**Three-jaw air gripper for lathe-loading robots**

**Who needs it**
- Cell builders who equip the workshops of railways, transport authorities and technical colleges.
- They buy by tender: every stated figure is checked at acceptance, and a spare jaw must fit any unit without selection.

**What it must do**
- Grip and centre round work of 37, 50, 65 and 78 mm diameter from outside.
- Let one operator change between these diameters by hand, without tools, in under a minute.

**Targets**
- Total grip: 1,810 N at 6 bar
- Payload: 9 kg at rest, at friction 0.1 and a safety factor of 2
- Jaw stroke: 10 mm each, at 80 mm/s
- Repeat position: within 0.02 mm with the same jaws fitted
- Mass: 2.2 kg at most, ready to grip
- Height from the robot's adapter: 90 mm at most
- Everything inside a 200 mm circle, also during a jaw change
- Volume: 400 a year

**Must fit**
- Robot adapter: three M6 screws, equally spaced on an 88 mm circle, and two opposite 5 mm dowels on the same circle, square to one of the screws
- Air: filtered, 2 to 8 bar, through G1/8 fittings; some cells will feed it through the adapter instead
- The cell's valves set the speed and hold the pressure if the supply fails
- The cell must be able to sense open and closed; the customer adds the switches, which are 5 mm wide
- An optional spring pusher, whose pins need three 10 mm holes on a 51 mm circle, in line with the mounting screws

**Environment**
- Coolant, steel chips, 5 to 60 °C; regular greasing is accepted

**The maker**
- A mid-sized maker of workholding and automation equipment, with turning, milling, grinding, sheet work and assembly in house, and regular suppliers of castings, forgings, extrusions, mouldings, heat treatment, coatings and standard parts.

The designer's answer:

**What each jaw has to carry**

At 6 bar each jaw gives a third of 1,810 N, or 603 N. At 8 bar that becomes 804 N, which I use for strength. Well-greased faces can raise it by about a fifth, which is added below where it counts. The payload follows from the grip: 1,810 × 0.1 / 2 = 90 N, or 9.2 kg.

**One piston and one wedge for three jaws**

Three small radial cylinders would each need 603 / 0.6 = 1,005 mm², a 36 mm bore. They would lie sideways in the head and still need a linkage to centre the work. Bell cranks from one central piston would centre it, but their pivot pins put the load on small round faces, where wear becomes play.

I choose one piston on the centre line, pulling a wedge with three arms. Each arm ends in a T-shaped hook that runs in a slanted slot in a jaw. The faces are flat, the jaws are coupled, and the same hook drives them both ways.

**Why 39 degrees and a 75 mm bore**

With a 75 mm bore and a 20 mm stem, the closing side has 4,104 mm² and pulls 2,462 N at 6 bar. I allow 3% for the seals, leaving 2,388 N, and a poor friction of 0.15 on hooks and guides. The grip is then 2,388 / tan(39° + 8.5°) − 0.15 × 2,388 = about 1,830 N. The slope is constant, so this holds over the whole stroke.

- At 45 degrees the same sum gives about 1,410 N, which fails.
- At 30 degrees the grip rises, but the piston needs 17.3 mm of stroke. Barrel and jaws each grow by about 5 mm, which brings the gripper to about 89 mm high and leaves almost nothing of the limit.
- A 70 mm bore at 39 degrees gives about 1,580 N, which fails.

The piston moves 12.5 mm. Play in the hooks uses 0.13 mm, and the rest moves each jaw 10.0 mm.

**Hooks at their worst place**

The wedge's head is 11 mm high, but at full close only its top 4.5 mm is still in the jaws. At 8 bar each arm pulls 1,094 N, so the hook faces carry 1,094 / sin 39° = 1,740 N. They bear on two strips of 2.45 × 5.75 mm, which gives 62 MPa. That calls for hard, ground steel: wedge and jaws are 16MnCr5, case-hardened. The wedge is also hard-chromed, since its stem runs in a seal near coolant.

**Keeping the jaws down in their guides**

The grip acts well above the guides and tries to tip each jaw outward. At full close and 8 bar, work held at mid-height of the arc gives 804 N × 33 mm = 27 N m about the jaw's outer end. The wedge pulls the jaw down with 1,094 N, 33 mm inside that end, which is 36 N m. So the jaw stays on its floor. At the arc's top edge, a fifth more grip would tip it with 39 N m, but the four diameters are held 2 mm from the open stop, where the wedge pulls 38 mm inside that end, which is 42 N m. The overhanging lips of the T-slot hold it down when the wedge rises to open the jaws.

The slots have an 18 mm neck and a 25 × 8.5 mm foot. After coating, the jaws have 0.04 mm of play. They are ground to one size, so any jaw runs in any guide. Six ground pads on the wedge's arms run between the same walls, and a split acetal band guides the piston. The head's stem bore is 0.2 mm larger than the nominal stem and only carries the seal.

**Four diameters on one top jaw**

A set of jaws for each diameter would mean twelve loose pieces, and a screwed jaw needs a key. Instead, each top jaw has four arcs, one to a side. Its 13 mm shank drops into a socket in the sliding master jaw. A pin 12 mm from the shank's axis sets it in quarter turns, and a spring plunger enters a groove in the shank to stop it lifting. To change, pull the knob, lift the jaw 4 mm to clear the 3 mm pin, turn it, lower it and let go.

Every arc closes on its diameter 2 mm after the jaws leave the open stop, which is the clearance for loading.

The shank takes the grip. It has 0.03 mm of play and the pin 0.15 mm, so the pin only sets the direction. The weakest section is the 10.6 mm core of the groove. With 804 N at the jaw's top edge, 20 mm above the socket's bearing length, the moment is 16 N m and the stress about 138 MPa, or 166 MPa with a fifth more grip. The groove's corners are drawn sharp, so their fatigue has to be worked out, and a root radius set, before release.

**Head and barrel**

The housing is 7075-T6 aluminium. In steel it would add over a kilogram and break the mass limit. I split it into a head, which holds the guides and air ports, and a barrel shaped as a cup, which holds the bore. The short bore can then be machined, hard-anodised and polished from its open end, and the only large joint is the one at the head.

The barrel's height adds up as 5 mm of floor, 12.5 of stroke, 8.3 of piston, 0.2 of stop boss and 3 of spigot: 29 mm. Taken as a plate free to tilt at its edge, the floor sees about 56 MPa at 8 bar.

Six M5 screws join the two parts. At 8 bar the air pushes with 3,534 N, or 589 N for each screw, well under the roughly 4,800 N of preload from 4.8 N m.

**Air, switches and coolant**

The left port opens the jaws through a drilling in the barrel's wall, and the right one closes them through the head. Two M4 holes in the mounting face serve cells that feed air through the adapter, which must then carry the O-rings; otherwise they are plugged. At 80 mm/s of jaw speed the piston moves at about 100 mm/s and takes up to 442 cm³/s. In the narrowest drilling, 2.5 mm, that is about 90 m/s.

Four magnets in the piston face four T-grooves in the barrel, where the customer's switches slide in. No cable enters the gripper. Three blind 10 mm holes in the top take the pusher's pins.

A 1.2 mm stainless cover closes the middle. It leaves a 0.3 mm gap over the jaws, so coolant will get in. Each guide and the wedge's pocket therefore have drains, and three flush nipples feed grease to guides and hooks. All seals are nitrile.

**Made from bar**

At 400 a year, castings or a special extrusion don't suit: the barrels use under 15 m of profile a year, saw cuts included, and every working face needs machining anyway. The aluminium and steel pieces are turned and milled from bar. The cover is laser-cut. Plungers, screws, seals, guide band, magnets, nipples and plugs are bought.

**Assembly and service**

1. Fit the stem seal, nipples and dowel to the head, and start the master jaws in their slots, well out.
2. Lower the wedge from the front until its hooks rest on the jaws' lips. Push the jaws in against the hooks, then press the wedge down; it draws all three home.
3. Bolt the piston to the stem from below with one M8 screw.
4. Fit the joint's seals, slide the barrel on and tighten the six screws.
5. Fit the cover, top jaws and plungers.

The piston and its seals are reached by emptying the jaws, venting the closing side by hand, taking the gripper off the robot and undoing six screws. Unvented, the air behind the check valve could throw the barrel off; valve and vent aren't in the model yet.

**Check against the brief**

- Grip 1,810 N: to be tested. The sum gives about 1,830 N at friction 0.15, a margin of only 1%, so greasing matters.
- Payload 9 kg: to be tested with the grip, on which it rests, and with long work held level. The friction sum gives 9.2 kg at rest.
- Stroke 10 mm: 10.02 mm at nominal sizes. Tolerances can use up that margin, so before release they have to be added up and the piston's stroke lengthened to cover them. It is then to be tested on each gripper.
- Speed 80 mm/s: to be tested.
- Four diameters: met, with an arc each for 37, 50, 65 and 78 mm, all closing 2 mm into the 10 mm stroke.
- Change in under a minute: no tools needed; time to be tested.
- Repeat within 0.02 mm: to be tested.
- Interchangeable jaws: to be tested; they are ground to one size for it.
- Mass 2.2 kg: met as drawn, under 1.9 kg with three top jaws, which leaves 0.3 kg for the check valve.
- Height 90 mm: met, 78.8 mm.
- 200 mm circle: to be checked with the check valve on its port, where one 16 mm wide can stand out 48 mm from the face. Without it, the gripper takes 176 mm over the knobs and 181 mm with them pulled.
- Adapter, air and pusher interfaces: met, with three 6.6 mm screw holes and two 5 H7 dowel holes on 88 mm, G1/8 and rear M4 ports, and three 10 mm holes on 51 mm.
- Supply of 2 to 8 bar: running at 2 bar is to be tested; the payload sum falls to 3 kg there.
- Sensing, and life in coolant and chips over 5 to 60 °C: to be tested.

The weak spots come from my own choices and stay open. Nothing in the gripper holds the work if a hose bursts after the cell's valve, and up to 9 kg could then fall on someone. That need is missed. Before release, the closing side needs a pilot-operated check valve with a hand vent, on the right port or in the adapter that feeds it, and a test of how long the seals then keep the grip. The model still lacks this valve and its vent. Their make has to be chosen, with a pilot line from the opening side and room for 410 cm³/s both ways, which is what the closing side takes and gives back at full speed. The barrel's wall is only 1.7 mm thick between the bore and the screw-head notches, so the first barrels are to be proved at 12 bar, 1.5 times the highest supply, before release. The master jaw has only 2.2 mm of wall beside its socket, at the root of its neck. The index holes leave 1.4 mm to one edge of the top jaw and a 1 mm skin under its ledge. The stresses in these thin places of both jaws have to be worked out at 8 bar, and the walls thickened where they fall short.

design.py (build123d, millimetres) builds the pieces and their assembly, and ends with product, the parts list, where each made piece names the folder of its shop programs. Its other words: bodies: what moves as one, the first standing still; joins: how the copies of a body hold; joints: a tree, each at 0 in the pose drawn; after: joints that move first; holds_by: the pair that keeps a setting, or hand, or load; flexible: thin and springy; stops: copies that meet at the end of a range; loops: pins that close a linkage; springs: their two ends; order: each copy with the way it comes from, and how far; show: about six seconds of the product at work; comes_out: pulls right out; along: threaded on before the wire is fixed; beside: lies by the product; part_of: the larger machine; carries: the load of its use; yearly: how many are made in a year; spec: the ratings, loads, sizes and flows of such a product; turn: leaves its place by turning; aside: pushed off its place meanwhile; drives: what moves each axis; tools: tool points with their payload. Part 1 of 2:

FILE: design.py
"""A piston pulls a three-armed wedge, whose T-heads draw three master jaws inward along the T-slots of the body.
Piston and wedge are guided at both ends: by a band in the bore, and by six pads between the walls of those slots.
Each top jaw stands in a socket, is clocked by a pin and is locked by a pull plunger."""
from collections import namedtuple
from math import atan, cos, degrees, pi, radians, sin, sqrt, tan

from build123d import *


# A drilled hole, tapped (with a pitch) or reamed to size for size_depth, and countersunk to mouth.
Drilling = namedtuple("Drilling", "drill depth size size_depth pitch mouth point", defaults=(0, 0, 0, 0, 140))
# An O-ring or X-ring, and the depth and width of its groove; a face seal's width is the diameter of its seat.
Seal = namedtuple("Seal", "bore cord depth width")

# ---- Layout and drive
JAW_ANGLES = (90, 210, 330)
PORT_ANGLE = 270
SWITCH_ANGLES = (30, 150)
FLANK_ANGLES = (PORT_ANGLE, *SWITCH_ANGLES)
JAW_STROKE = 10
PISTON_STROKE = 12.5  # 0.13 takes up the hooks' play, and the rest gives the jaws their stroke
WEDGE_ANGLE = 39  # from the centre line
WEDGE_SLOPE = tan(radians(WEDGE_ANGLE))
JAW_TRAVEL = PISTON_STROKE * WEDGE_SLOPE  # the stroke, with the hooks' play
BORE_D = 75
STEM_D = 20
BOLT_CIRCLE_R = 44
LEAD_IN = 0.4
RELIEF = (1, 0.3)  # width and depth of the run-out beside a ground face

# ---- Fits: pieces are drawn bare, so each play is the finished one and what the coats take of it, off the inner part, but for the hooks', which widens their slot
ANODISE = 0.025  # hard anodising grows by half its thickness, and so takes this much of a bore or a slot
CHROME = 0.01  # on each face of the wedge
RUN_PLAY = 0.04
GUIDE_PLAY = RUN_PLAY + ANODISE  # jaws in their slots
PAD_PLAY = GUIDE_PLAY + 2 * CHROME  # wedge in the same slots
BAND_PLAY = 0.06 + ANODISE  # guide band in the bore
SPIGOT_PLAY = 0.07 + 2 * ANODISE
STEM_PLAY = RUN_PLAY + 2 * CHROME  # in the piston's seat
HOOK_PLAY = 0.08 + 2 * CHROME

# ---- Cylinder
BARREL_D = 97
BARREL_H = 29
FLOOR_T = 5
FLOOR_R = 1.2  # where the floor meets the bore
BORE_LEAD = (0.3, 0.7)  # lead-in for the seals, radial and axial
SCREW_OFFSET = 5.8  # the six cylinder screws, to each side of a jaw
SCREW_L = 28  # ends 2 under the guide's floor
SCREW_HEAD, SCREW_KNURLS = (8.5, 5), 32
SCREW_HOLE_D = 5.5
NOTCH_W = 9.6
NOTCH_H = 8
MOUNT_HOLE_D = 6.6  # for M6 cap screws into the robot's adapter
MOUNT_DOWEL = Drilling(4.8, 9, 5, 8, mouth=5.8)  # 5 H7 for the adapter's dowels
MOUNT_DOWEL_ANGLES = (0, 180)
SWITCH_OFFSET = 14
SWITCH_SLOT_W = 6.4  # the usual T-slot for magnetic cylinder switches
SWITCH_NECK_W = 5.2  # passes a switch's 5 mm back
SWITCH_SLOT_R = (39.5, 43)  # floor and roof of the T

# ---- Air
PORT_X = 15  # left opens, right shuts
PORT_Z = 36.3
PORT = Drilling(8.8, 11.5, 9.728, 7.4, 0.907, 10.6)  # G1/8
AIR_D = 3
RISER_Y = -39.5  # drillings in the barrel's wall
ROOF_FEED_Y = -28  # hole into the upper chamber
CROSS_Z = 4.9
CROSS_HOLE = Drilling(2.5, 13.5, 3, 4.2, 0.5, 3.6)
REAR_PORT = Drilling(3.3, 7.5, 4, 4.3, 0.7)  # M4, under each riser, where the plug tightens on the thread's end; a feed's O-ring lies in the robot's adapter
PLUG_L = 3
PLUG_SINK = 0.2

# ---- Body
BODY_D = 118
BODY_TOP = 57
LEDGE_Z = 43.5
PORT_FACE = BARREL_D / 2
REAR_R = 50
ARM_FOOT_W = 38
ARM_FOOT_FILLET = 8
ARM_W = 35
FLANK_R = 34
FLANK_FILLET = 10
FLANK_BEVEL = 3
FLANK_ROOT_R = 1
GUIDE_FLOOR = 38.3
GUIDE_NECK_W = 18
GUIDE_FOOT_W = 25
GUIDE_FOOT_H = 8.5
GUIDE_FOOT_END = (9.5, 11)  # the foot's slot stops short of the wedge's pads: its end and corner radius
MOUNT_SEAT_W = 11.5
MOUNT_SEAT_Z = 35
SWITCH_WAY_R = 38.5
PUSHER_R = 25.5
PUSHER_HOLE = Drilling(10, 12, mouth=10.4, point=118)  # blind, as for the pins of a spring pusher
PUSHER_LOCK_Z = 52
PUSHER_LOCK = Drilling(2.5, 6, 3, 5, 0.5, 3.6)
RIM_TAP_OFFSET = 22.7
RIM_TAP = Drilling(4.2, 14.5, 5, 11.5, 0.8)  # for a switch bracket; depths from the arm's tip
RIM_SINK = Drilling(RIM_TAP.drill, 3, mouth=8)
RIM_SINK_R = 56
BRACKET_AT = (53, 14.5)  # under each arm, for a proximity switch
BRACKET_TAP = Drilling(2.5, 6.5, 3, 5, 0.5, 3.6)
DRAIN_R = 53.5  # lets chips and coolant out of each guide
DRAIN_D = 5
SCREW_TAP = Drilling(4.2, 13, 5, 11, 0.8, 5.6)  # runs out in the guide's floor
SPIGOT_H = 3
SPIGOT_LEAD = 0.3
BOSS_D = 30  # stops the piston
BOSS_H = 0.2
STEM_BORE_D = STEM_D + 0.2  # only carries the seal: the stem never touches it
POCKET_FLOOR = 31.3
POCKET_R = 31
POCKET_CORNER_R = 6.5  # at its ends, and on the three tips between the guides
POCKET_DRAIN = Drilling(4, 22)  # from the pocket's floor into a switch way
POCKET_DRAIN_Z = POCKET_FLOOR + 1.8
DOWEL_ANGLE = 180  # clocks the cylinder to the body
DOWEL_D, DOWEL_L = 3, 8
DOWEL_SEAT = Drilling(2.8, 5.5, DOWEL_D, DOWEL_L / 2, mouth=3.6)  # H7 for the m6 dowel
DOWEL_CLEAR = Drilling(3.1, DOWEL_L / 2 + 0.2, mouth=3.7, point=180)  # keeps the dowel in
GUIDE_SIDES = ((SWITCH_ANGLES[0], 1), (SWITCH_ANGLES[0], -1), (SWITCH_ANGLES[1], 1))  # rear flank and side of each guide's nipple and drain
NIPPLE_OFFSET, NIPPLE_Z = 17, 47.5
NIPPLE_D, NIPPLE_L = 4, 4
NIPPLE_SEAT = Drilling(3.3, 6.5, NIPPLE_D, 5.2, 0.7, 4.6)  # M4
GREASE_WAY = Drilling(2.5, 15.5)  # grooves the guide's roof, and meets the cross hole of the open jaw
ROOF_Z = BARREL_H - SPIGOT_H
BOSS_Z = ROOF_Z - BOSS_H

# ---- Seals, all nitrile: X-rings on the moving faces, where one lip wipes and the other seals, and O-rings on the fixed ones
PISTON_SEAL = Seal(69.57, 1.78, 1.55, 2)  # AS568-039
STEM_SEAL = Seal(20.35, 1.78, 1.52, 2)  # AS568-019
SPIGOT_SEAL = Seal(73, 1, 0.8, 1.4)
CENTRE_SEAL = Seal(9, 1.5, 1.15, 12.2)
FEED_SEAL = Seal(4, 1, 0.8, 6)
STEM_SEAL_Z = 28.5
SPIGOT_SEAL_Z = 27.6

# ---- Cover
COVER_T = 1.2
COVER_JAW_R = 21.3
COVER_FLANK_R = 18.4
COVER_GAP = 0.3  # over the jaws, and in its recess, where a laser-cut edge needs it
COVER_SCREW_R = 14.75
COVER_HOLE_D = 4.4
COVER_HEAD_D = 6
COVER_SCREW_L = 6
COVER_TAP = Drilling(2.5, 7.2, 3, 6, 0.5, 4)
COVER_Z = BODY_TOP - COVER_T

# ---- Piston
PISTON_D = BORE_D - 0.4
PISTON_H = 8.3
PISTON_RELIEF = (62, 0.5)  # leaves a stop ring that lands beside the cylinder's wall
PISTON_NOTCH_W = 6  # three of them let the air through that ring
PISTON_FOOT = (FLOOR_R, 0.8)  # a bevel that clears the floor's radius: radial and axial
PISTON_CHAMFER = 0.2
BAND_T, BAND_H, BAND_CUT = 1.5, 2.5, 1
BAND_Z = 1.3
BAND_GROOVE_W = BAND_H + 0.1
BAND_ROOT_D = BORE_D - BAND_PLAY - 2 * BAND_T
PISTON_SEAL_Z = 6.2
STEM_SEAT_DEPTH, STEM_SEAT_LEAD = 1.5, 0.3
PISTON_BOLT_D, PISTON_BOLT_L, PISTON_BOLT_HEAD = 8, 16, 17.92
PISTON_BOLT_HOLE = 8.4
PISTON_BOLT_SINK = 0.2
MAGNET_D, MAGNET_H = 6, 3
MAGNET_R = 31
MAGNET_ANGLES = tuple(a + s * degrees(atan(SWITCH_OFFSET / SWITCH_SLOT_R[1])) for a in SWITCH_ANGLES for s in (-1, 1))
MAGNET_SEAT = Drilling(6.1, 3.3, mouth=6.5, point=180)
CLOCK_PIN_D, CLOCK_PIN_L, CLOCK_PIN_R = 2, 6, 8
CLOCK_PIN_OUT = 1.5
CLOCK_CLEAR = Drilling(2.1, 1.8, point=180)
PISTON_Z = FLOOR_T + PISTON_STROKE
STEM_SEAT_Z = PISTON_H - STEM_SEAT_DEPTH

# ---- Wedge
WEDGE_H = 11
WEDGE_D = 59
PAD_W = GUIDE_NECK_W - PAD_PLAY  # over the two ground pads of an arm
PAD_RELIEF = (6, 13.3)  # diameter and place of the run-out between two arms
HOOK_R = 21  # of the slope, at the wedge's top
HOOK_W = 11.5
HOOK_T = 3.5
WEB_W = 5
LIP_T = 4
HOOK_GROOVE_W = LIP_T + 0.5
HOOK_ROOT_R = 0.5  # in every corner of hook and slot, against cracks
HOOK_SIDE_GAP = HOOK_ROOT_R + 0.3
STEM_LEAD = (0.4, 0.7)  # 30 degrees, for the stem seal
STEM_TAP = Drilling(6.8, 16, PISTON_BOLT_D, 12.5, 1.25, 8.4)
CLOCK_SEAT = Drilling(CLOCK_PIN_D, CLOCK_PIN_L - CLOCK_PIN_OUT, mouth=2.5)
WEDGE_Z = COVER_Z - 0.5 - WEDGE_H
STEM_L = WEDGE_Z - PISTON_Z - STEM_SEAT_Z

# ---- Master jaw, measured from its socket
SOCKET_R = 48  # jaws open
SOCKET_D = 13
SOCKET_LEAD = (0.58, 1)  # 30 degrees
JAW_H = 21.5
JAW_END = 13
JAW_SHOULDER = -15.7
JAW_NOSE = -32.5
JAW_FOOT_W = GUIDE_FOOT_W - 0.4
JAW_FOOT_CHAMFER = 0.8
JAW_FOOT_FRONT = -19  # from here the foot tapers at 45 degrees into the neck
JAW_FOOT_BLEND = 6.5
JAW_LEAD_IN = 0.6  # at the nose
JAW_Z = GUIDE_FLOOR + GUIDE_PLAY / 2
JAW_STEP_H = COVER_Z - COVER_GAP - JAW_Z
JAW_STEP_R = 0.5
JAW_TOP = JAW_Z + JAW_H
LIP_STEP = (-29, 2.5)  # end and depth: the lips end below the slot's floor, which meets the hook as the jaw is pushed in
LIP_TOP = JAW_STEP_H - LIP_STEP[1]
LIP_LEAD = (0.4, 20)  # depth and angle of the lead-in for the hook
JAW_GREASE_D = 2  # across the slot, to the hook and to both sides of the guide
JAW_GREASE_GROOVE = (-10.5, 3, 0.5)  # across the underside and on to the slot: place, ball and depth
INDEX_R = 12
INDEX_HOLE_D = 5.2  # in the top jaw
INDEX_PLAY = 0.15  # more than the top jaw shifts under the grip, so that the shank carries it and the pin only clocks the jaw
INDEX_D = INDEX_HOLE_D - INDEX_PLAY  # of the pin's head, which seats on the jaw's top
INDEX_OUT = 3
INDEX_DOME = 1
INDEX_SEAT = Drilling(2.8, 10.5, 3, 9.5, mouth=3.4)  # ground, like the pin, and slim, to leave a wall at the jaw's shoulder
INDEX_SHANK_L = 9
INDEX_PRESS = (0.016, 4.5)  # interference (H6/r6), and the length that has it: all below the jaw's thin shoulder
INDEX_SLIP = 0.02
LOCK_DROP = 6.5  # of the plunger's axis under the jaw's top

# ---- Indexing plunger M5 x 0.5, a bought unit
LOCK_THREAD = (5, 0.5)
SLEEVE_R = 7  # its front, from the socket's axis
SLEEVE_THREAD_L = 14.2
SLEEVE_HEX = (7, 3.1)
LOCK_NUT = (8, 2.5)
LOCK_PIN_D = 3
LOCK_ROD_D = 2
LOCK_COLLAR = (3.5, 0.5, 2.8)  # diameter, front and back, with the knob home
LOCK_SPRING = (0.35, 2.9, 14, 18)  # wire, outside, coils, free length
LOCK_SPRING_SEAT = 15.8
LOCK_STROKE = 6.5
LOCK_HELD = 4  # how far a shank holds the pin back
KNOB_D, KNOB_L = 10, 11.6
KNOB_NECK_D = (6.6, 5.8)
KNOB_RIM = (8.3, 10.4)
KNOB_TEETH = 30

# ---- Top jaw, measured from its shank
TOP_H = 19
TOP_LEDGE = 4.3
TOP_X = (-16, 16.5)
TOP_Y = (-23.5, 30)
TOP_END_W = (13, 14)
TOP_CORNER_ANGLES = (45, 30)
TOP_CHAMFER = 0.3  # round its top and its underside
GRIP_R = 46  # of the socket when the arcs close on their work
GRIP_FACES = ((180, 78), (0, 65), (270, 50), (90, 37))  # direction and gripped diameter
GRIP_ROOT_R = 1
SHANK_L = 21
SHANK_PLAY = 0.03
SHANK_CHAMFER = 0.6
GROOVE_W, GROOVE_DEPTH, GROOVE_CHAMFER = 3.2, 1.2, 0.3
INDEX_HOLE = Drilling(INDEX_HOLE_D, 3.3, mouth=5.6, point=180)  # ground
INDEX_FLOOR_R = 1
SPARE_AT = (65.1, -73.4)
SPARE_HEADING, SPARE_TILT = 14, 13


def polar(r, angle, across=0):
    """The point r out along a direction, and across to its left."""
    a = radians(angle)
    return r * cos(a) - across * sin(a), r * sin(a) + across * cos(a)


def side(angle, r):
    """An upright plane that faces outward at r: its x runs across, its y is the height."""
    return Plane((*polar(r, angle), 0), x_dir=(*polar(0, angle, 1), 0), z_dir=(*polar(1, angle), 0))


def slope(x, z):
    """The wedge's plane through (x, 0, z): its x runs down the slope, its z points out of the wedge."""
    a = radians(WEDGE_ANGLE)
    return Plane((x, 0, z), x_dir=(sin(a), 0, -cos(a)), z_dir=(cos(a), 0, sin(a)))


def hook_section(face):
    """The plane square to a slope: its x runs across the hook, its y points out of the wedge."""
    return Plane(face.origin, x_dir=face.y_dir, z_dir=face.x_dir)


def turned(profile):
    """A solid of revolution about z, from (radius, z) corners."""
    with BuildPart() as solid:
        with BuildSketch(Plane.XZ) as section:
            Polygon(*profile, align=None)
        revolve(section.sketch, Axis.Z)
    return solid.part


def bored(hole):
    """The room of a Drilling that goes down from z = 0."""
    r, wide = hole.drill / 2, (hole.size or hole.drill) / 2
    mouth = [(hole.mouth / 2, 0), (wide, wide - hole.mouth / 2)] if hole.mouth else [(wide, 0)]
    step = [(wide, -hole.size_depth), (r, -hole.size_depth)] if hole.size else []
    tip = round(r / tan(radians(hole.point / 2)), 6)
    return turned([(0, 0), *mouth, *step, (r, -hole.depth), (0, -hole.depth - tip)])


def groove(land_r, root_r, z, width):
    """The room of a ring groove centred at height z."""
    return turned([(land_r, z - width / 2), (root_r, z - width / 2), (root_r, z + width / 2), (land_r, z + width / 2)])


def three_arms(width, length):
    """Three arms along the jaws."""
    with BuildSketch() as arms:
        with PolarLocations(0, 3, JAW_ANGLES[0]):
            Rectangle(length, width, align=(Align.MIN, Align.CENTER))
    return arms.sketch


def cover_outline():
    with BuildSketch() as outline:
        RegularPolygon(COVER_FLANK_R, 3, major_radius=False, rotation=JAW_ANGLES[0])
        RegularPolygon(COVER_JAW_R, 3, major_radius=False, rotation=PORT_ANGLE, mode=Mode.INTERSECT)
    return outline.sketch


def pocket_outline():
    """The wedge's room in the body: the guides' necks, carried on down."""
    with BuildSketch() as outline:
        add(three_arms(GUIDE_NECK_W, POCKET_R))
        fillet(outline.vertices(), POCKET_CORNER_R)
    return outline.sketch


def foot_outline():
    """The body below its ledge: full at the ports, cut back between the arms at the rear."""
    with BuildSketch() as outline:
        Circle(REAR_R)
        with PolarLocations(0, 3, JAW_ANGLES[0]):
            Rectangle(BODY_D, ARM_FOOT_W, align=(Align.MIN, Align.CENTER))
        Polygon((0, 0), polar(BODY_D, JAW_ANGLES[1]), polar(BODY_D, PORT_ANGLE), polar(BODY_D, JAW_ANGLES[2]), align=None)
        fillet(outline.vertices().filter_by(lambda v: abs(Vector(v).length - REAR_R) < 0.01), ARM_FOOT_FILLET)
        Circle(BODY_D / 2, mode=Mode.INTERSECT)
        with Locations((0, -PORT_FACE)):
            Rectangle(BODY_D, BODY_D, align=(Align.CENTER, Align.MAX), mode=Mode.SUBTRACT)
    return outline.sketch


def rib_outline():
    """The three-armed rib that carries the guides, before it is trimmed to the body's rim."""
    reach = 2 * FLANK_R + FLANK_FILLET
    with BuildSketch() as outline:
        RegularPolygon(FLANK_R, 3, major_radius=False, rotation=JAW_ANGLES[0])
        with PolarLocations(0, 3, JAW_ANGLES[0]):
            Rectangle(reach, ARM_W, align=(Align.MIN, Align.CENTER))
        fillet(outline.vertices().filter_by(lambda v: Vector(v).length < reach), FLANK_FILLET)
    return outline.sketch


def top_jaw_corners():
    """The top jaw's eight corners, anticlockwise."""
    (x0, x1), (y0, y1) = TOP_X, TOP_Y
    (w0, w1), (t0, t1) = (w / 2 for w in TOP_END_W), (tan(radians(a)) for a in TOP_CORNER_ANGLES)
    return [(w0, y0), (x1, y0 + (x1 - w0) / t0), (x1, y1 - (x1 - w1) / t1), (w1, y1),
            (-w1, y1), (x0, y1 + (x0 + w1) / t1), (x0, y0 - (x0 + w0) / t0), (-w0, y0)]


# ---- Places and drillings that follow from the sizes
SCREW_R = sqrt(BOLT_CIRCLE_R ** 2 - SCREW_OFFSET ** 2)
SCREW_POINTS = [polar(SCREW_R, a, s * SCREW_OFFSET) for a in JAW_ANGLES for s in (-1, 1)]
MOUNT_POINTS = [polar(BOLT_CIRCLE_R, a) for a in FLANK_ANGLES]
MOUNT_DOWEL_POINTS = [polar(BOLT_CIRCLE_R, a) for a in MOUNT_DOWEL_ANGLES]
BRACKET_POINTS = [polar(BRACKET_AT[0], a, s * BRACKET_AT[1]) for a in JAW_ANGLES for s in (-1, 1)]
DRAIN_POINTS = [polar(DRAIN_R, a) for a in JAW_ANGLES]
PUSHER_POINTS = [polar(PUSHER_R, a) for a in FLANK_ANGLES]
COVER_POINTS = [polar(COVER_SCREW_R, a) for a in FLANK_ANGLES]
MAGNET_POINTS = [polar(MAGNET_R, a) for a in MAGNET_ANGLES]
INDEX_POINTS = [polar(INDEX_R, a) for a, _ in GRIP_FACES]
DOWEL_POINT = polar(BOLT_CIRCLE_R, DOWEL_ANGLE)
CLOCK_POINT = polar(CLOCK_PIN_R, JAW_ANGLES[0])
RIM_TAPS = ((JAW_ANGLES[1], RIM_TAP_OFFSET), (JAW_ANGLES[2], -RIM_TAP_OFFSET))
OPEN_RISER, SHUT_RISER = (-PORT_X, RISER_Y), (PORT_X, RISER_Y)
RISERS, ROOF_FEED = (OPEN_RISER, SHUT_RISER), (PORT_X, ROOF_FEED_Y)
CROSS_ANGLE = PORT_ANGLE - degrees(atan(PORT_X / -RISER_Y))
RISER_IN_BODY = Drilling(AIR_D, PORT_Z - BARREL_H)
ROOF_HOLE = Drilling(AIR_D, PORT_Z - ROOF_Z, mouth=2 * AIR_D)
SHUT_WAY = Drilling(3.5, PORT_FACE + ROOF_FEED_Y + 2)
FEED_SEAT = Drilling(FEED_SEAL.width, FEED_SEAL.depth, point=180)
JAW_HOOK = (HOOK_R - SOCKET_R, WEDGE_Z + WEDGE_H - JAW_Z)  # a point of the slope, in the master jaw
LIP_EDGE = JAW_HOOK[0] + (JAW_HOOK[1] - LIP_TOP) * WEDGE_SLOPE - (HOOK_T + HOOK_PLAY) / cos(radians(WEDGE_ANGLE))  # x of the lips' inner top edge
LIP_LEAD_FOOT = LIP_LEAD[0] / tan(radians(LIP_LEAD[1]))  # how far down the lips their lead-in runs
HOOK_IN = (JAW_Z + LIP_TOP - WEDGE_Z) * WEDGE_SLOPE  # how far the jaws stand beyond open when the hooks enter
JAW_GREASE_AT = ((GUIDE_NECK_W / 2 + 2 * NIPPLE_OFFSET) / sqrt(3) - SOCKET_R, NIPPLE_Z - JAW_Z)  # where the grease way meets the open jaw
PISTON_NOTCH_ANGLES = tuple(CROSS_ANGLE - 120 * k for k in range(3))
LOCK_Z = JAW_TOP - LOCK_DROP
UPWARD = Rot(180, 0, 0)  # turns a hole or screw to go in from below


def make_body():
    with BuildPart() as body:
        # Ledge and bevelled rib, trimmed to the rim
        with BuildSketch(Plane.XY.offset(BARREL_H)):
            Circle(BODY_D)
        extrude(amount=LEDGE_Z - BARREL_H)
        with BuildSketch(Plane.XY.offset(LEDGE_Z)):
            add(rib_outline())
        extrude(amount=BODY_TOP - LEDGE_Z)
        chamfer(body.edges().group_by(Axis.Z)[-1], FLANK_BEVEL)
        fillet(body.faces().filter_by(Plane.XY).sort_by(Axis.Z)[1].inner_wires()[0].edges(), FLANK_ROOT_R)
        with BuildSketch():
            add(foot_outline())
        extrude(amount=2 * BODY_TOP, mode=Mode.INTERSECT)
        # Spigot, stem boss and their seal grooves
        spigot_r, stem_r, edge = (BORE_D - SPIGOT_PLAY) / 2, STEM_BORE_D / 2, SPIGOT_LEAD
        add(turned([(0, BOSS_Z), (BOSS_D / 2, BOSS_Z), (BOSS_D / 2 + BOSS_H, ROOF_Z),
                    (spigot_r - edge, ROOF_Z), (spigot_r, ROOF_Z + edge), (spigot_r, BARREL_H), (0, BARREL_H)]))
        add(groove(BORE_D / 2, BORE_D / 2 - SPIGOT_SEAL.depth, SPIGOT_SEAL_Z, SPIGOT_SEAL.width), mode=Mode.SUBTRACT)
        add(turned([(0, BOSS_Z), (stem_r + LEAD_IN, BOSS_Z), (stem_r, BOSS_Z + LEAD_IN), (stem_r, POCKET_FLOOR - LEAD_IN),
                    (stem_r + LEAD_IN, POCKET_FLOOR), (0, POCKET_FLOOR)]), mode=Mode.SUBTRACT)
        add(groove(stem_r - 1, STEM_D / 2 + STEM_SEAL.depth, STEM_SEAL_Z, STEM_SEAL.width), mode=Mode.SUBTRACT)
        # Three T-slots, the wedge's pocket and the cover's recess
        neck, roof, (end, end_r) = GUIDE_NECK_W / 2, GUIDE_FLOOR + GUIDE_FOOT_H, GUIDE_FOOT_END
        with BuildSketch(Plane.XY.offset(GUIDE_FLOOR)):
            add(three_arms(GUIDE_NECK_W, BODY_D))
        extrude(amount=BODY_TOP, mode=Mode.SUBTRACT)
        with BuildSketch(Plane.XY.offset(GUIDE_FLOOR)):
            with PolarLocations(end, 3, JAW_ANGLES[0]):
                RectangleRounded(BODY_D, GUIDE_FOOT_W, end_r, align=(Align.MIN, Align.CENTER))
        extrude(amount=GUIDE_FOOT_H, mode=Mode.SUBTRACT)
        for angle in JAW_ANGLES:
            with BuildSketch(side(angle, end + end_r)):
                Polygon((-neck - LEAD_IN, roof), (neck + LEAD_IN, roof), (neck, roof + LEAD_IN), (-neck, roof + LEAD_IN), align=None)
            extrude(amount=BODY_D, mode=Mode.SUBTRACT)
        with BuildSketch(Plane.XY.offset(POCKET_FLOOR)):
            add(pocket_outline())
        extrude(amount=BODY_TOP, mode=Mode.SUBTRACT)
        with BuildSketch(Plane.XY.offset(COVER_Z)):
            RegularPolygon(COVER_FLANK_R + COVER_GAP, 3, major_radius=False, rotation=JAW_ANGLES[0])
        extrude(amount=BODY_TOP, mode=Mode.SUBTRACT)
        # Open counterbores for the mounting screws, and ways to the switch grooves
        with BuildSketch(Plane.XY.offset(MOUNT_SEAT_Z)):
            with PolarLocations(BOLT_CIRCLE_R + MOUNT_SEAT_W, 3, PORT_ANGLE):
                SlotCenterToCenter(2 * MOUNT_SEAT_W, MOUNT_SEAT_W)
        extrude(amount=BODY_TOP, mode=Mode.SUBTRACT)
        with BuildSketch():
            with Locations(*MOUNT_POINTS):
                Circle(MOUNT_HOLE_D / 2)
            with Locations(*DRAIN_POINTS):
                Circle(DRAIN_D / 2)
        extrude(amount=GUIDE_FLOOR + 1, mode=Mode.SUBTRACT)
        for angle in SWITCH_ANGLES:
            with BuildSketch(side(angle, SWITCH_WAY_R)):
                with Locations((-SWITCH_OFFSET, LEDGE_Z), (SWITCH_OFFSET, LEDGE_Z)):
                    Rectangle(SWITCH_SLOT_W, 2 * (LEDGE_Z - BARREL_H))
            extrude(amount=REAR_R - SWITCH_WAY_R, mode=Mode.SUBTRACT)
        # Holes from above
        for hole, z, points in ((PUSHER_HOLE, BODY_TOP, PUSHER_POINTS), (COVER_TAP, COVER_Z, COVER_POINTS)):
            with Locations(*[Pos(x, y, z) for x, y in points]):
                add(bored(hole), mode=Mode.SUBTRACT)
        # Holes from below
        for hole, z, points in ((SCREW_TAP, BARREL_H, SCREW_POINTS), (BRACKET_TAP, BARREL_H, BRACKET_POINTS),
                                (DOWEL_SEAT, BARREL_H, [DOWEL_POINT]), (FEED_SEAT, BARREL_H, RISERS),
                                (RISER_IN_BODY, BARREL_H, RISERS), (ROOF_HOLE, ROOF_Z, [ROOF_FEED])):
            with Locations(*[Pos(x, y, z) * UPWARD for x, y in points]):
                add(bored(hole), mode=Mode.SUBTRACT)
        # Air ports, set-screw hole, grease ways, the pocket's drains and the two holes in the rim
        sideways = [(PORT, PORT_ANGLE, PORT_FACE, (s * PORT_X, PORT_Z)) for s in (-1, 1)]
        sideways += [(SHUT_WAY, PORT_ANGLE, PORT_FACE, (PORT_X, PORT_Z))]
        sideways += [(PUSHER_LOCK, PORT_ANGLE, FLANK_R, (0, PUSHER_LOCK_Z))]
        sideways += [(hole, angle, FLANK_R, (s * NIPPLE_OFFSET, NIPPLE_Z)) for angle, s in GUIDE_SIDES for hole in (NIPPLE_SEAT, GREASE_WAY)]
        sideways += [(POCKET_DRAIN, angle, SWITCH_WAY_R, (s * SWITCH_OFFSET, POCKET_DRAIN_Z)) for angle, s in GUIDE_SIDES]
        sideways += [(RIM_TAP, angle, BODY_D / 2, (across, PORT_Z)) for angle, across in RIM_TAPS]
        sideways += [(RIM_SINK, angle, RIM_SINK_R, (across, PORT_Z)) for angle, across in RIM_TAPS]
        for hole, angle, r, at in sideways:
            with Locations(side(angle, r).location * Pos(*at)):
                add(bored(hole), mode=Mode.SUBTRACT)
    return body.part


def make_cylinder():
    outer, inner = BARREL_D / 2, BORE_D / 2
    with BuildPart() as cylinder:
        add(turned([(0, 0), (outer - LEAD_IN, 0), (outer, LEAD_IN), (outer, BARREL_H - LEAD_IN), (outer - LEAD_IN, BARREL_H),
                    (inner + BORE_LEAD[0], BARREL_H), (inner, BARREL_H - BORE_LEAD[1]), (inner, FLOOR_T), (0, FLOOR_T)]))
        fillet(cylinder.edges().filter_by(GeomType.CIRCLE).filter_by_position(Axis.Z, FLOOR_T - 0.1, FLOOR_T + 0.1), FLOOR_R)
        # Notches for the screw heads, and the through holes
        with BuildSketch():
            with PolarLocations(SCREW_R + NOTCH_W, 3, JAW_ANGLES[0]):
                with Locations((0, -SCREW_OFFSET), (0, SCREW_OFFSET)):
                    SlotCenterToCenter(2 * NOTCH_W, NOTCH_W)
        extrude(amount=NOTCH_H, mode=Mode.SUBTRACT)
        with BuildSketch():
            for d, points in ((SCREW_HOLE_D, SCREW_POINTS), (MOUNT_HOLE_D, MOUNT_POINTS), (AIR_D, RISERS)):
                with Locations(*points):
                    Circle(d / 2)
        extrude(amount=BARREL_H, mode=Mode.SUBTRACT)
        # Four T-slots for switches
        floor, roof = SWITCH_SLOT_R
        with BuildSketch():
            with Locations(*[Pos(*polar(floor, a, s * SWITCH_OFFSET)) * Rot(0, 0, a) for a in SWITCH_ANGLES for s in (-1, 1)]):
                Rectangle(roof - floor, SWITCH_SLOT_W, align=(Align.MIN, Align.CENTER))
                Rectangle(outer - floor, SWITCH_NECK_W, align=(Align.MIN, Align.CENTER))
        extrude(amount=BARREL_H, mode=Mode.SUBTRACT)
        # Air drillings and dowel holes
        with Locations((*DOWEL_POINT, BARREL_H)):
            add(bored(DOWEL_CLEAR), mode=Mode.SUBTRACT)
        for hole, points in ((REAR_PORT, RISERS), (MOUNT_DOWEL, MOUNT_DOWEL_POINTS)):
            with Locations(*[Pos(x, y) * UPWARD for x, y in points]):
                add(bored(hole), mode=Mode.SUBTRACT)
        with Locations(side(CROSS_ANGLE, outer).location * Pos(0, CROSS_Z)):
            add(bored(CROSS_HOLE), mode=Mode.SUBTRACT)
    return cylinder.part


def make_piston():
    # Stands on its stop ring; the guide band lies in the lower groove and the seal in the upper
    r, (relief_d, relief_h), (foot_w, foot_h), c = PISTON_D / 2, PISTON_RELIEF, PISTON_FOOT, PISTON_CHAMFER
    sink_r, seat_r, hole_r = PISTON_BOLT_HEAD / 2 + PISTON_BOLT_SINK, STEM_D / 2, PISTON_BOLT_HOLE / 2
    with BuildPart() as piston:
        add(turned([(sink_r, relief_h), (relief_d / 2 - relief_h, relief_h), (relief_d / 2, 0), (r - foot_w, 0), (r, foot_h), (r, PISTON_H - c),
                    (r - c, PISTON_H), (seat_r + STEM_SEAT_LEAD, PISTON_H), (seat_r, PISTON_H - STEM_SEAT_LEAD), (seat_r, STEM_SEAT_Z),
                    (hole_r, STEM_SEAT_Z), (hole_r, relief_h + sink_r - hole_r)]))
        add(groove(BORE_D / 2, BAND_ROOT_D / 2, BAND_Z + BAND_H / 2, BAND_GROOVE_W), mode=Mode.SUBTRACT)
        add(groove(BORE_D / 2, BORE_D / 2 - PISTON_SEAL.depth, PISTON_SEAL_Z, PISTON_SEAL.width), mode=Mode.SUBTRACT)
        with BuildSketch():
            with PolarLocations(relief_d / 2, 3, PISTON_NOTCH_ANGLES[0]):
                Rectangle(BORE_D - relief_d, PISTON_NOTCH_W)
        extrude(amount=relief_h, mode=Mode.SUBTRACT)
        with Locations(*[Pos(x, y, PISTON_H) for x, y in MAGNET_POINTS]):
            add(bored(MAGNET_SEAT), mode=Mode.SUBTRACT)
        with Locations((*CLOCK_POINT, STEM_SEAT_Z)):
            add(bored(CLOCK_CLEAR), mode=Mode.SUBTRACT)
    return piston.part


def make_wedge():
    # Three arms on z = 0, each with two guide pads and a T-head, and the stem below them
    stem_r, reach, (relief_w, relief_depth), pad = (STEM_D - STEM_PLAY) / 2, WEDGE_D, RELIEF, PAD_W / 2
    with BuildPart() as wedge:
        with BuildSketch():
            add(three_arms(PAD_W, WEDGE_D))
            Circle(WEDGE_D / 2, mode=Mode.INTERSECT)
            with PolarLocations(PAD_RELIEF[1], 3, PORT_ANGLE):
                Circle(PAD_RELIEF[0] / 2, mode=Mode.SUBTRACT)
        extrude(amount=WEDGE_H)
        for angle in JAW_ANGLES:
            face = Plane(Rot(0, 0, angle) * slope(HOOK_R, WEDGE_H).location)
            with BuildSketch(face):
                Rectangle(reach, 2 * PAD_W)
            extrude(amount=WEDGE_H, mode=Mode.SUBTRACT)
            with BuildSketch(hook_section(face)):
                with Locations((-(WEB_W + PAD_W) / 2, -HOOK_T), ((WEB_W + PAD_W) / 2, -HOOK_T)):
                    RectangleRounded(PAD_W, HOOK_GROOVE_W, HOOK_ROOT_R, align=(Align.CENTER, Align.MAX))
                with Locations((-(HOOK_W + PAD_W) / 2, 0), ((HOOK_W + PAD_W) / 2, 0)):
                    Rectangle(PAD_W, HOOK_T + 1, align=(Align.CENTER, Align.MAX))
            extrude(amount=reach / 2, both=True, mode=Mode.SUBTRACT)
            # Lead-in of the pads
            with BuildSketch(side(angle, PAD_RELIEF[1] / 2)):
                Polygon((pad - LEAD_IN, 0), (pad, 0), (pad, LEAD_IN), align=None)
                mirror(about=Plane.YZ)
            extrude(amount=reach, mode=Mode.SUBTRACT)
        add(turned([(0, -STEM_L), (stem_r - STEM_LEAD[0], -STEM_L), (stem_r, STEM_LEAD[1] - STEM_L), (stem_r, -relief_w),
                    (stem_r - relief_depth, -relief_w), (stem_r - relief_depth, 0), (0, 0)]))
        for hole, point in ((Drilling(CENTRE_SEAL.width, CENTRE_SEAL.depth, point=180), (0, 0)), (STEM_TAP, (0, 0)), (CLOCK_SEAT, CLOCK_POINT)):
            with Locations(Pos(*point, -STEM_L) * UPWARD):
                add(bored(hole), mode=Mode.SUBTRACT)
    return wedge.part


def lip_lead():
    """The plane of the lips' lead-in, through its lower edge: its x runs down it, its z points into the slot."""
    lips = slope(LIP_EDGE, LIP_TOP)
    return Plane(lips.location * Pos(LIP_LEAD_FOOT, 0) * Rot(0, -LIP_LEAD[1], 0))


def make_master_jaw():
    """Slides along x on its underside; the socket is at the origin."""
    neck, foot, foot_h, c = (GUIDE_NECK_W - GUIDE_PLAY) / 2, JAW_FOOT_W / 2, GUIDE_FOOT_H - GUIDE_PLAY, JAW_FOOT_CHAMFER
    face, reach, (relief_w, relief_depth) = slope(*JAW_HOOK), 4 * JAW_H, RELIEF
    with BuildPart() as jaw:
        with BuildSketch(Plane.YZ.offset(JAW_NOSE)):
            Polygon((0, 0), (foot, 0), (foot, foot_h - c), (foot - c, foot_h), (neck - relief_depth, foot_h), (neck - relief_depth, foot_h + relief_w),
                    (neck, foot_h + relief_w), (neck, JAW_H), (0, JAW_H), align=None)
            mirror(about=Plane.YZ)
        extrude(amount=JAW_END - JAW_NOSE)
        # The foot's tapered front
        root = neck - relief_depth
        with BuildSketch() as taper:
            Polygon((JAW_NOSE - 1, root), (JAW_FOOT_FRONT - foot + root, root), (JAW_FOOT_FRONT + 1, foot + 1), (JAW_NOSE - 1, foot + 1), align=None)
            fillet(taper.vertices().group_by(Axis.Y)[0].sort_by(Axis.X)[-1], JAW_FOOT_BLEND)
            mirror(about=Plane.XZ)
        extrude(amount=foot_h, mode=Mode.SUBTRACT)
        # The step that runs under the cover, and the lower one at the lips
        with BuildSketch(Plane.XZ):
            with Locations((JAW_SHOULDER, JAW_STEP_H), (LIP_STEP[0], LIP_TOP)):
                RectangleRounded(reach, reach, JAW_STEP_R, align=(Align.MAX, Align.MIN))
        extrude(amount=foot, both=True, mode=Mode.SUBTRACT)
        # Slanted T-slot for the wedge
        with BuildSketch(hook_section(face)):
            RectangleRounded(HOOK_W + 2 * HOOK_SIDE_GAP, HOOK_T + HOOK_PLAY, HOOK_ROOT_R, align=(Align.CENTER, Align.MAX))
            Rectangle(WEB_W + 2 * HOOK_SIDE_GAP, JAW_H, align=(Align.CENTER, Align.MAX))
        extrude(amount=reach / 2, both=True, mode=Mode.SUBTRACT)
        with BuildSketch(face.offset(-(HOOK_T + HOOK_PLAY + LIP_T))):
            Rectangle(reach, reach)
        extrude(amount=-JAW_H, mode=Mode.SUBTRACT)
        chamfer(jaw.edges().filter_by(Axis.Z).group_by(Axis.X)[0].filter_by(lambda e: abs(e.center().Y) > neck - 0.1), JAW_LEAD_IN)
        with BuildSketch(lip_lead()):
            Rectangle(2 * LIP_LEAD_FOOT, HOOK_W + 2 * (HOOK_SIDE_GAP - HOOK_ROOT_R), align=(Align.MAX, Align.CENTER))
        extrude(amount=1, mode=Mode.SUBTRACT)
        # Grease ways
        groove_x, ball, depth = JAW_GREASE_GROOVE
        with BuildSketch(Plane.XZ):
            with Locations(JAW_GREASE_AT):
                Circle(JAW_GREASE_D / 2)
            with Locations((groove_x, depth - ball / 2)):
                Circle(ball / 2)
        extrude(amount=GUIDE_FOOT_W, both=True, mode=Mode.SUBTRACT)
        with BuildSketch(Plane.YZ.offset(groove_x)):
            with Locations((0, depth - ball / 2)):
                Circle(ball / 2)
        extrude(amount=JAW_NOSE - groove_x, mode=Mode.SUBTRACT)
        # Socket, index pin seat and the plunger's thread
        add(turned([(0, 0), (SOCKET_D / 2, 0), (SOCKET_D / 2, JAW_H - SOCKET_LEAD[1]), (SOCKET_D / 2 + SOCKET_LEAD[0], JAW_H), (0, JAW_H)]), mode=Mode.SUBTRACT)
        with Locations((-INDEX_R, 0, JAW_H)):
            add(bored(INDEX_SEAT), mode=Mode.SUBTRACT)
        with BuildSketch(Plane.YZ):
            with Locations((0, JAW_H - LOCK_DROP)):
                Circle(LOCK_THREAD[0] / 2)
        extrude(amount=JAW_END, mode=Mode.SUBTRACT)
    return jaw.part


def grip_room(d):
    """The room of a gripped part of diameter d above the ledge."""
    with BuildPart() as room:
        Cylinder(d / 2, TOP_H, align=(Align.CENTER, Align.CENTER, Align.MIN))
        fillet(room.edges().sort_by(Axis.Z)[0], GRIP_ROOT_R)
    return room.part


def shank_profile():
    """The top jaw's shank from its tip to its root, as (radius, z)."""
    r, c = (SOCKET_D - SHANK_PLAY) / 2, GROOVE_CHAMFER
    neck = r - RELIEF[1]
    root, low, high = SOCKET_D / 2 - GROOVE_DEPTH, -LOCK_DROP - GROOVE_W / 2, -LOCK_DROP + GROOVE_W / 2
    return [(r - SHANK_CHAMFER, -SHANK_L), (r, SHANK_CHAMFER - SHANK_L), (r, low - c), (r - c, low), (root, low),
            (root, high), (r - c, high), (r, high + c), (r, -RELIEF[0]), (neck, -RELIEF[0]), (neck, 0)]


def make_top_jaw():
    """Its underside is z = 0; each of its four arcs grips one diameter."""
    with BuildPart() as jaw:
        with BuildSketch():
            Polygon(*top_jaw_corners(), align=None)
        extrude(amount=TOP_H)
        for angle, d in GRIP_FACES:
            with Locations((*polar(GRIP_R, angle), TOP_LEDGE)):
                add(grip_room(d), mode=Mode.SUBTRACT)
        chamfer([*jaw.edges().group_by(Axis.Z)[0], *jaw.edges().group_by(Axis.Z)[-1]], TOP_CHAMFER)
        add(turned([(0, -SHANK_L), *shank_profile(), (0, 0)]))
        with Locations(*[Pos(x, y) * UPWARD for x, y in INDEX_POINTS]):
            add(bored(INDEX_HOLE), mode=Mode.SUBTRACT)
        fillet(jaw.edges().filter_by_position(Axis.Z, INDEX_HOLE.depth - 0.01, INDEX_HOLE.depth + 0.01).filter_by(GeomType.CIRCLE), INDEX_FLOOR_R)
    return jaw.part


def make_index_pin():
    """z = 0 is the master jaw's top, on which its head seats."""
    (tight, length), head, foot = INDEX_PRESS, INDEX_D / 2, -INDEX_SHANK_L
    press, slip = (INDEX_SEAT.size + tight) / 2, (INDEX_SEAT.size - INDEX_SLIP) / 2
    neck = slip - RELIEF[1] / 2
    with BuildPart() as pin:
        with BuildSketch(Plane.XZ):
            with BuildLine():
                Polyline((0, INDEX_OUT), (0, foot), (press - LEAD_IN, foot), (press, foot + 2 * LEAD_IN), (press, foot + length), (slip, foot + length),
                         (slip, -RELIEF[0]), (neck, -RELIEF[0]), (neck, 0), (head, 0), (head, INDEX_OUT - INDEX_DOME))
                TangentArc((0, INDEX_OUT), (head, INDEX_OUT - INDEX_DOME), tangent=(1, 0))
            make_face()
        revolve(axis=Axis.Z)
    return pin.part


def make_cover():
    with BuildPart() as cover:
        with BuildSketch():
            add(cover_outline())
        extrude(amount=COVER_T)
        with Locations(*[Pos(x, y, COVER_T) for x, y in COVER_POINTS]):
            CounterSinkHole(COVER_HOLE_D / 2, COVER_HEAD_D / 2, counter_sink_angle=90)
    return cover.part


# ---- Bought parts

def hexagon(across_flats, height):
    """A hexagon on z = 0 with chamfered corners."""
    r = across_flats / 2
    with BuildPart() as prism:
        with BuildSketch():
            RegularPolygon(r, 6, major_radius=False)
        extrude(amount=height)
        add(turned([(0, 0), (0.95 * r, 0), (1.2 * r, 0.15 * r), (1.2 * r, height - 0.15 * r), (0.95 * r, height), (0, height)]), mode=Mode.INTERSECT)
    return prism.part


def socket_screw(profile, key, top, depth):
    """A turned screw with a hexagon socket in its top."""
    with BuildPart() as screw:
        add(turned(profile))
        with BuildSketch(Plane.XY.offset(top)):
            RegularPolygon(key / 2, 6, major_radius=False)
        extrude(amount=-depth, mode=Mode.SUBTRACT)
    return screw.part


def make_cylinder_screw():
    """ISO 4762 M5, with a knurled head."""
    r, (head_d, head_h) = SCREW_TAP.size / 2, SCREW_HEAD
    head = head_d / 2
    with BuildPart() as screw:
        add(socket_screw([(0, -SCREW_L), (r - 0.6, -SCREW_L), (r, 0.6 - SCREW_L), (r, 0), (head, 0), (head, head_h - 0.5), (head - 0.4, head_h), (0, head_h)],
                         4, head_h, 2.75))
        with BuildSketch(Plane.XY.offset(1)):
            with PolarLocations(head + 0.15, SCREW_KNURLS):
                Rectangle(0.45, 0.45, rotation=45)
        extrude(amount=head_h, mode=Mode.SUBTRACT)
    return screw.part


def make_piston_bolt():
    # ISO 10642
    r, head, length = PISTON_BOLT_D / 2, PISTON_BOLT_HEAD / 2, PISTON_BOLT_L
    return socket_screw([(0, -length), (r - 0.8, -length), (r, 0.8 - length), (r, r - head), (head, 0), (0, 0)], 5, 0, 3.5)


def make_plug(d):
    """An ISO 4026 set screw."""
    r, c = d / 2, 0.12 * d
    return socket_screw([(0, -PLUG_L), (r - c, -PLUG_L), (r, c - PLUG_L), (r, 0), (0, 0)], d / 2, 0, 0.4 * PLUG_L)


def make_cover_screw():
    """JIS B 1111, with a cross recess."""
    r, head = COVER_TAP.size / 2, COVER_HEAD_D / 2
    with BuildPart() as screw:
        add(turned([(0, -COVER_SCREW_L), (r - 0.3, -COVER_SCREW_L), (r, 0.3 - COVER_SCREW_L), (r, r - head), (head, 0), (0, 0)]))
        for plane in (Plane.XZ, Plane.YZ):
            with BuildSketch(plane):
                Polygon((-1.7, 0), (-0.5, -1.7), (0.5, -1.7), (1.7, 0), align=None)
            extrude(amount=0.4, both=True, mode=Mode.SUBTRACT)
    return screw.part


def make_lock_sleeve():
    """Its front is z = 0, and it points to -z."""
    r, end = LOCK_THREAD[0] / 2, SLEEVE_THREAD_L + SLEEVE_HEX[1]
    guide_r, spring_r, rod_r, stop = LOCK_COLLAR[0] / 2 + 0.02, LOCK_SPRING[1] / 2 + 0.1, LOCK_ROD_D / 2 + 0.02, LOCK_COLLAR[2] + LOCK_STROKE
    with BuildPart() as sleeve:
        add(turned([(0, 0), (r - 0.3, 0), (r, 0.3), (r, SLEEVE_THREAD_L), (0, SLEEVE_THREAD_L)]))
        with Locations((0, 0, SLEEVE_THREAD_L)):
            add(hexagon(*SLEEVE_HEX))
        add(turned([(0, 0), (guide_r, 0), (guide_r, stop), (spring_r, stop), (spring_r, LOCK_SPRING_SEAT), (rod_r, LOCK_SPRING_SEAT),
                    (rod_r, end), (0, end)]), mode=Mode.SUBTRACT)
    return sleeve.part


def make_lock_pin():
    """Pin and knurled pull knob, as they stand in the sleeve with the knob home."""
    tip = SOCKET_D / 2 - GROOVE_DEPTH - SLEEVE_R - LOCK_HELD
    r, rod, (collar_d, front, back) = LOCK_PIN_D / 2, LOCK_ROD_D / 2, LOCK_COLLAR
    knob = SLEEVE_THREAD_L + SLEEVE_HEX[1]
    low, high = (knob + z for z in KNOB_RIM)
    waist = (KNOB_NECK_D[1] / 2, low - 2)
    with BuildPart() as pin:
        with BuildSketch(Plane.XZ):
            with BuildLine():
                Polyline((0, knob + KNOB_L), (0, tip), (r - 0.2, tip), (r, tip + 0.2), (r, front), (collar_d / 2, front), (collar_d / 2, back),
                         (rod, back), (rod, knob), (KNOB_NECK_D[0] / 2, knob), waist)
                TangentArc(waist, (KNOB_D / 2 - 0.4, low), tangent=(0, 1))
                Polyline((KNOB_D / 2 - 0.4, low), (KNOB_D / 2, low + 0.2), (KNOB_D / 2, high))
                TangentArc((0, knob + KNOB_L), (KNOB_D / 2, high), tangent=(1, 0))
            make_face()
        revolve(axis=Axis.Z)
        with BuildSketch(Plane.XY.offset(low)):
            with PolarLocations(KNOB_D / 2 + 0.2, KNOB_TEETH):
                Rectangle(0.75, 0.75, rotation=45)
        extrude(amount=KNOB_L, mode=Mode.SUBTRACT)
    return pin.part


def make_lock_spring(held):
    # The room that the plunger's coil spring fills when the pin is held back so far
    wire, outside = LOCK_SPRING[:2]
    length = LOCK_SPRING_SEAT - LOCK_COLLAR[2] - held
    return groove(outside / 2 - wire, outside / 2, length / 2, length)


def make_lock_nut():
    with BuildPart() as nut:
        add(hexagon(*LOCK_NUT))
        Hole(LOCK_THREAD[0] / 2)
    return nut.part


def make_seal(seal, mean_d=None):
    """An O-ring; mean_d where its groove stretches it."""
    with BuildPart() as ring:
        Torus((mean_d or seal.bore + seal.cord) / 2, seal.cord / 2)
    return ring.part


def make_x_ring(seal, mean_d):
    """A ring with four lips, at the mean diameter that its groove gives it."""
    cord = seal.cord
    with BuildPart() as ring:
        with BuildSketch(Plane.XZ):
            with Locations((mean_d / 2, 0)):
                RectangleRounded(cord, cord, 0.2 * cord)
                with PolarLocations(0.7 * cord, 4):
                    Circle(0.32 * cord, mode=Mode.SUBTRACT)
        revolve(axis=Axis.Z)
    return ring.part


def make_guide_band():
    # Cut through, so that it springs into its groove
    with BuildPart() as band:
        add(groove(BAND_ROOT_D / 2, BAND_ROOT_D / 2 + BAND_T, BAND_H / 2, BAND_H))
        Box(BORE_D, BAND_CUT, 2 * BAND_H, align=(Align.MIN, Align.CENTER, Align.CENTER), mode=Mode.SUBTRACT)
    return band.part


def make_rod(d, length, edge, bore=0):
    """A pin, magnet or bush on z = 0, with broken edges."""
    r = d / 2
    return turned([(bore / 2, 0), (r - edge, 0), (r, edge), (r, length - edge), (r - edge, length), (bore / 2, length)])


def make_grease_nipple():
    # Flush type, with a funnel, a check ball and a driver's slot
    r = NIPPLE_D / 2
    with BuildPart() as nipple:
        add(turned([(0, -NIPPLE_L), (r - 0.4, -NIPPLE_L), (r, 0.4 - NIPPLE_L), (r, 0), (r - 0.6, 0), (0.7, -0.7), (0, -0.7)]))
        with Locations((0, 0, -1.2)):
            Sphere(0.8)
        Box(NIPPLE_D, 0.6, 0.8, mode=Mode.SUBTRACT)
    return nipple.part


def on_jaw(angle, x, z):
    """A place on the master jaw at that angle, x outward from its socket."""
    return Rot(0, 0, angle) * Pos(SOCKET_R + x, 0, z)


def on_lock(angle, x):
    """A place on that jaw's plunger axis, with z pointing outward."""
    return on_jaw(angle, x, LOCK_Z) * Rot(0, 90, 0)

HELD = (LOCK_HELD, LOCK_HELD, 0)

if __name__ == "__main__":
    master_jaw, top_jaw, index_pin = make_master_jaw(), make_top_jaw(), make_index_pin()
    sleeve, lock_pin, lock_nut, held_spring = make_lock_sleeve(), make_lock_pin(), make_lock_nut(), make_lock_spring(LOCK_HELD)
    cover_screw, cylinder_screw, rear_plug = make_cover_screw(), make_cylinder_screw(), make_plug(REAR_PORT.size)
    feed_seal, magnet, nipple = make_seal(FEED_SEAL), make_rod(MAGNET_D, MAGNET_H, 0.2), make_grease_nipple()
    stem_end = PISTON_Z + STEM_SEAT_Z
    lying = Rot(0, 0, SPARE_HEADING) * Rot(0, 90 + SPARE_TILT, 0) * Rot(0, 0, 180)
    spare = Pos(*SPARE_AT, -(lying * top_jaw).bounding_box().min.Z) * lying

    assembly = Compound(children=[
        Location() * make_body(),  # Body-1
        Location() * make_cylinder(),  # Cylinder-1
        Pos(0, 0, PISTON_Z) * make_piston(),  # Piston-1
        Pos(0, 0, WEDGE_Z) * make_wedge(),  # Wedge-1
        Pos(0, 0, COVER_Z) * make_cover(),  # Cover-1
        *[on_jaw(a, 0, JAW_Z) * master_jaw for a in JAW_ANGLES],  # Master jaw
        *[on_jaw(a, -INDEX_R, JAW_TOP) * index_pin for a in JAW_ANGLES],  # Index pin
        *[on_jaw(a, 0, JAW_TOP) * top_jaw for a in JAW_ANGLES[:2]],  # Top jaw
        spare * top_jaw,  # Top jaw-3
        *[on_lock(a, SLEEVE_R) * sleeve for a in JAW_ANGLES],  # Plunger sleeve
        *[on_lock(a, SLEEVE_R + held) * lock_pin for a, held in zip(JAW_ANGLES, HELD)],  # Plunger pin
        *[on_lock(a, SLEEVE_R + LOCK_COLLAR[2] + LOCK_HELD) * held_spring for a in JAW_ANGLES[:2]],  # Plunger spring
        on_lock(JAW_ANGLES[2], SLEEVE_R + LOCK_COLLAR[2]) * make_lock_spring(0),  # Plunger spring home-1
        *[on_lock(a, JAW_END) * lock_nut for a in JAW_ANGLES],  # Lock nut
        *[Pos(x, y, BODY_TOP) * cover_screw for x, y in COVER_POINTS],  # Cover screw
        *[Pos(x, y, NOTCH_H) * UPWARD * cylinder_screw for x, y in SCREW_POINTS],  # Cylinder screw
        Pos(0, 0, PISTON_Z + PISTON_RELIEF[1] + PISTON_BOLT_SINK) * UPWARD * make_piston_bolt(),  # Piston bolt-1
        Pos(0, 0, PISTON_Z + PISTON_SEAL_Z) * make_x_ring(PISTON_SEAL, BORE_D - PISTON_SEAL.depth),  # Piston seal-1
        Pos(0, 0, PISTON_Z + BAND_Z) * Rot(0, 0, SWITCH_ANGLES[0]) * make_guide_band(),  # Guide band-1
        Pos(0, 0, STEM_SEAL_Z) * make_x_ring(STEM_SEAL, STEM_D + STEM_SEAL.depth - STEM_PLAY / 2),  # Stem seal-1
        Pos(0, 0, SPIGOT_SEAL_Z) * make_seal(SPIGOT_SEAL, BORE_D - SPIGOT_SEAL.depth),  # Spigot seal-1
        Pos(0, 0, stem_end + CENTRE_SEAL.depth / 2) * make_seal(CENTRE_SEAL),  # Centre seal-1
        *[Pos(x, y, BARREL_H + FEED_SEAL.depth / 2) * feed_seal for x, y in RISERS],  # Feed seal
        *[Pos(x, y, PISTON_Z + PISTON_H - MAGNET_SEAT.depth) * magnet for x, y in MAGNET_POINTS],  # Magnet
        Pos(*CLOCK_POINT, stem_end - CLOCK_PIN_OUT) * make_rod(CLOCK_PIN_D, CLOCK_PIN_L, 0.2, 1.2),  # Spring pin-1
        Pos(*DOWEL_POINT, BARREL_H - DOWEL_L / 2) * make_rod(DOWEL_D, DOWEL_L, 0.3),  # Dowel-1
        *[Pos(x, y, PLUG_SINK) * UPWARD * rear_plug for x, y in RISERS],  # Rear plug
        side(CROSS_ANGLE, BARREL_D / 2 - PLUG_SINK).location * Pos(0, CROSS_Z) * make_plug(CROSS_HOLE.size),  # Cross plug-1
        *[side(a, FLANK_R).location * Pos(s * NIPPLE_OFFSET, NIPPLE_Z) * nipple for a, s in GUIDE_SIDES],  # Grease nipple
    ])


def way(angle, r=1):
    """A level vector toward that angle."""
    return [*polar(r, angle), 0]


def point(angle, r, z):
    return [*polar(r, angle), z]


def copies(name, count):
    return [f"{name}-{k}" for k in range(1, count + 1)]


JAWS = list(enumerate(JAW_ANGLES, 1))
SPRINGS = {1: "Plunger spring-1", 2: "Plunger spring-2", 3: "Plunger spring home-1"}
PLUNGER = "indexing plunger M5x0.5, pin 3, stroke 6.5, with spring 3 to 7 N"
ANODISED = "#0b8fdc anodised aluminium"
UP, DOWN = [0, 0, 1], [0, 0, -1]
LOCK_PULL = LOCK_STROKE - LOCK_HELD
INDEX_LIFT = 2 * INDEX_OUT
GRIP_Z = JAW_TOP + (TOP_LEDGE + TOP_H) / 2
RATED_BAR, MOST_BAR = 6, 8
PULL = RATED_BAR / 10 * pi / 4 * (BORE_D ** 2 - STEM_D ** 2)  # 2,460 N
GRIP_FORCE = 1810

product = {
    "name": "Three-jaw air gripper with quick-change jaws",
    "yearly": 400,
    "pieces": {
        "Body": {"folder": "body", "material": "aluminium 7075-T6", "finish": ANODISED},
        "Cylinder": {"folder": "cylinder", "material": "aluminium 7075-T6", "finish": ANODISED},
        "Piston": {"folder": "piston", "material": "aluminium 7075-T6", "finish": "anodised aluminium"},
        "Wedge": {"folder": "wedge", "material": "case-hardening steel 16MnCr5", "finish": "chrome"},
        "Master jaw": {"folder": "master_jaw", "material": "case-hardening steel 16MnCr5", "finish": "#aaa6a0 steel"},
        "Top jaw": {"folder": "top_jaw", "material": "case-hardening steel 16MnCr5", "finish": "#aaa6a0 phosphated steel"},
        "Index pin": {"folder": "index_pin", "material": "bearing steel 100Cr6", "finish": "steel"},
        "Cover": {"folder": "cover", "material": "stainless steel 304", "finish": "stainless steel"},
        "Plunger sleeve": {"bought": PLUNGER, "material": "steel", "finish": "blackened steel", "grams": 1.7,
                           "threads": [{"male": True, "d": LOCK_THREAD[0], "pitch": LOCK_THREAD[1], "from": [0, 0, 0], "to": [0, 0, SLEEVE_THREAD_L]}]},
        "Plunger pin": {"bought": PLUNGER, "material": "steel", "finish": "blackened steel", "grams": 4.3},
        "Plunger spring": {"bought": PLUNGER, "material": "spring steel", "finish": "steel", "grams": 0.1},
        "Plunger spring home": {"bought": PLUNGER, "material": "spring steel", "finish": "steel", "grams": 0.1},
        "Lock nut": {"bought": "ISO4035 M5x0.5", "finish": "blackened steel"},
        "Cover screw": {"bought": "JIS B 1111 cross-recessed countersunk screw M3x6", "material": "steel", "finish": "blackened steel", "grams": 0.4,
                        "threads": [{"male": True, "d": COVER_TAP.size, "pitch": COVER_TAP.pitch, "from": [0, 0, -1.5], "to": [0, 0, -COVER_SCREW_L]}]},
        "Cylinder screw": {"bought": "ISO4762 M5x28", "finish": "blackened steel"},
        "Piston bolt": {"bought": "ISO10642 M8x16", "finish": "blackened steel"},
        "Piston seal": {"bought": "X-ring 69.57x1.78", "material": "rubber NBR", "finish": "black rubber", "grams": 0.7},
        "Guide band": {"bought": "split piston guide ring 75x72x2.5", "material": "acetal (POM)", "finish": "white plastic", "grams": 1.2, "flexible": True},
        "Stem seal": {"bought": "X-ring 20.35x1.78", "material": "rubber NBR", "finish": "black rubber", "grams": 0.2},
        "Spigot seal": {"bought": "ORING 73x1", "material": "rubber NBR"},
        "Centre seal": {"bought": "ORING 9x1.5", "material": "rubber NBR"},
        "Feed seal": {"bought": "ORING 4x1", "material": "rubber NBR"},
        "Magnet": {"bought": "MAGNET 6x3"},
        "Spring pin": {"bought": "ISO 8752 spring pin 2x6", "material": "spring steel", "finish": "blackened steel", "grams": 0.1},
        "Dowel": {"bought": "ISO2338 3x8"},
        "Rear plug": {"bought": "ISO4026 M4x3", "finish": "stainless steel"},
        "Cross plug": {"bought": "ISO4026 M3x3", "finish": "stainless steel"},
        "Grease nipple": {"bought": "flush grease nipple M4", "material": "brass", "finish": "brass", "grams": 0.3,
                          "threads": [{"male": True, "d": NIPPLE_D, "pitch": NIPPLE_SEAT.pitch, "from": [0, 0, 0], "to": [0, 0, -NIPPLE_L]}]},
    },
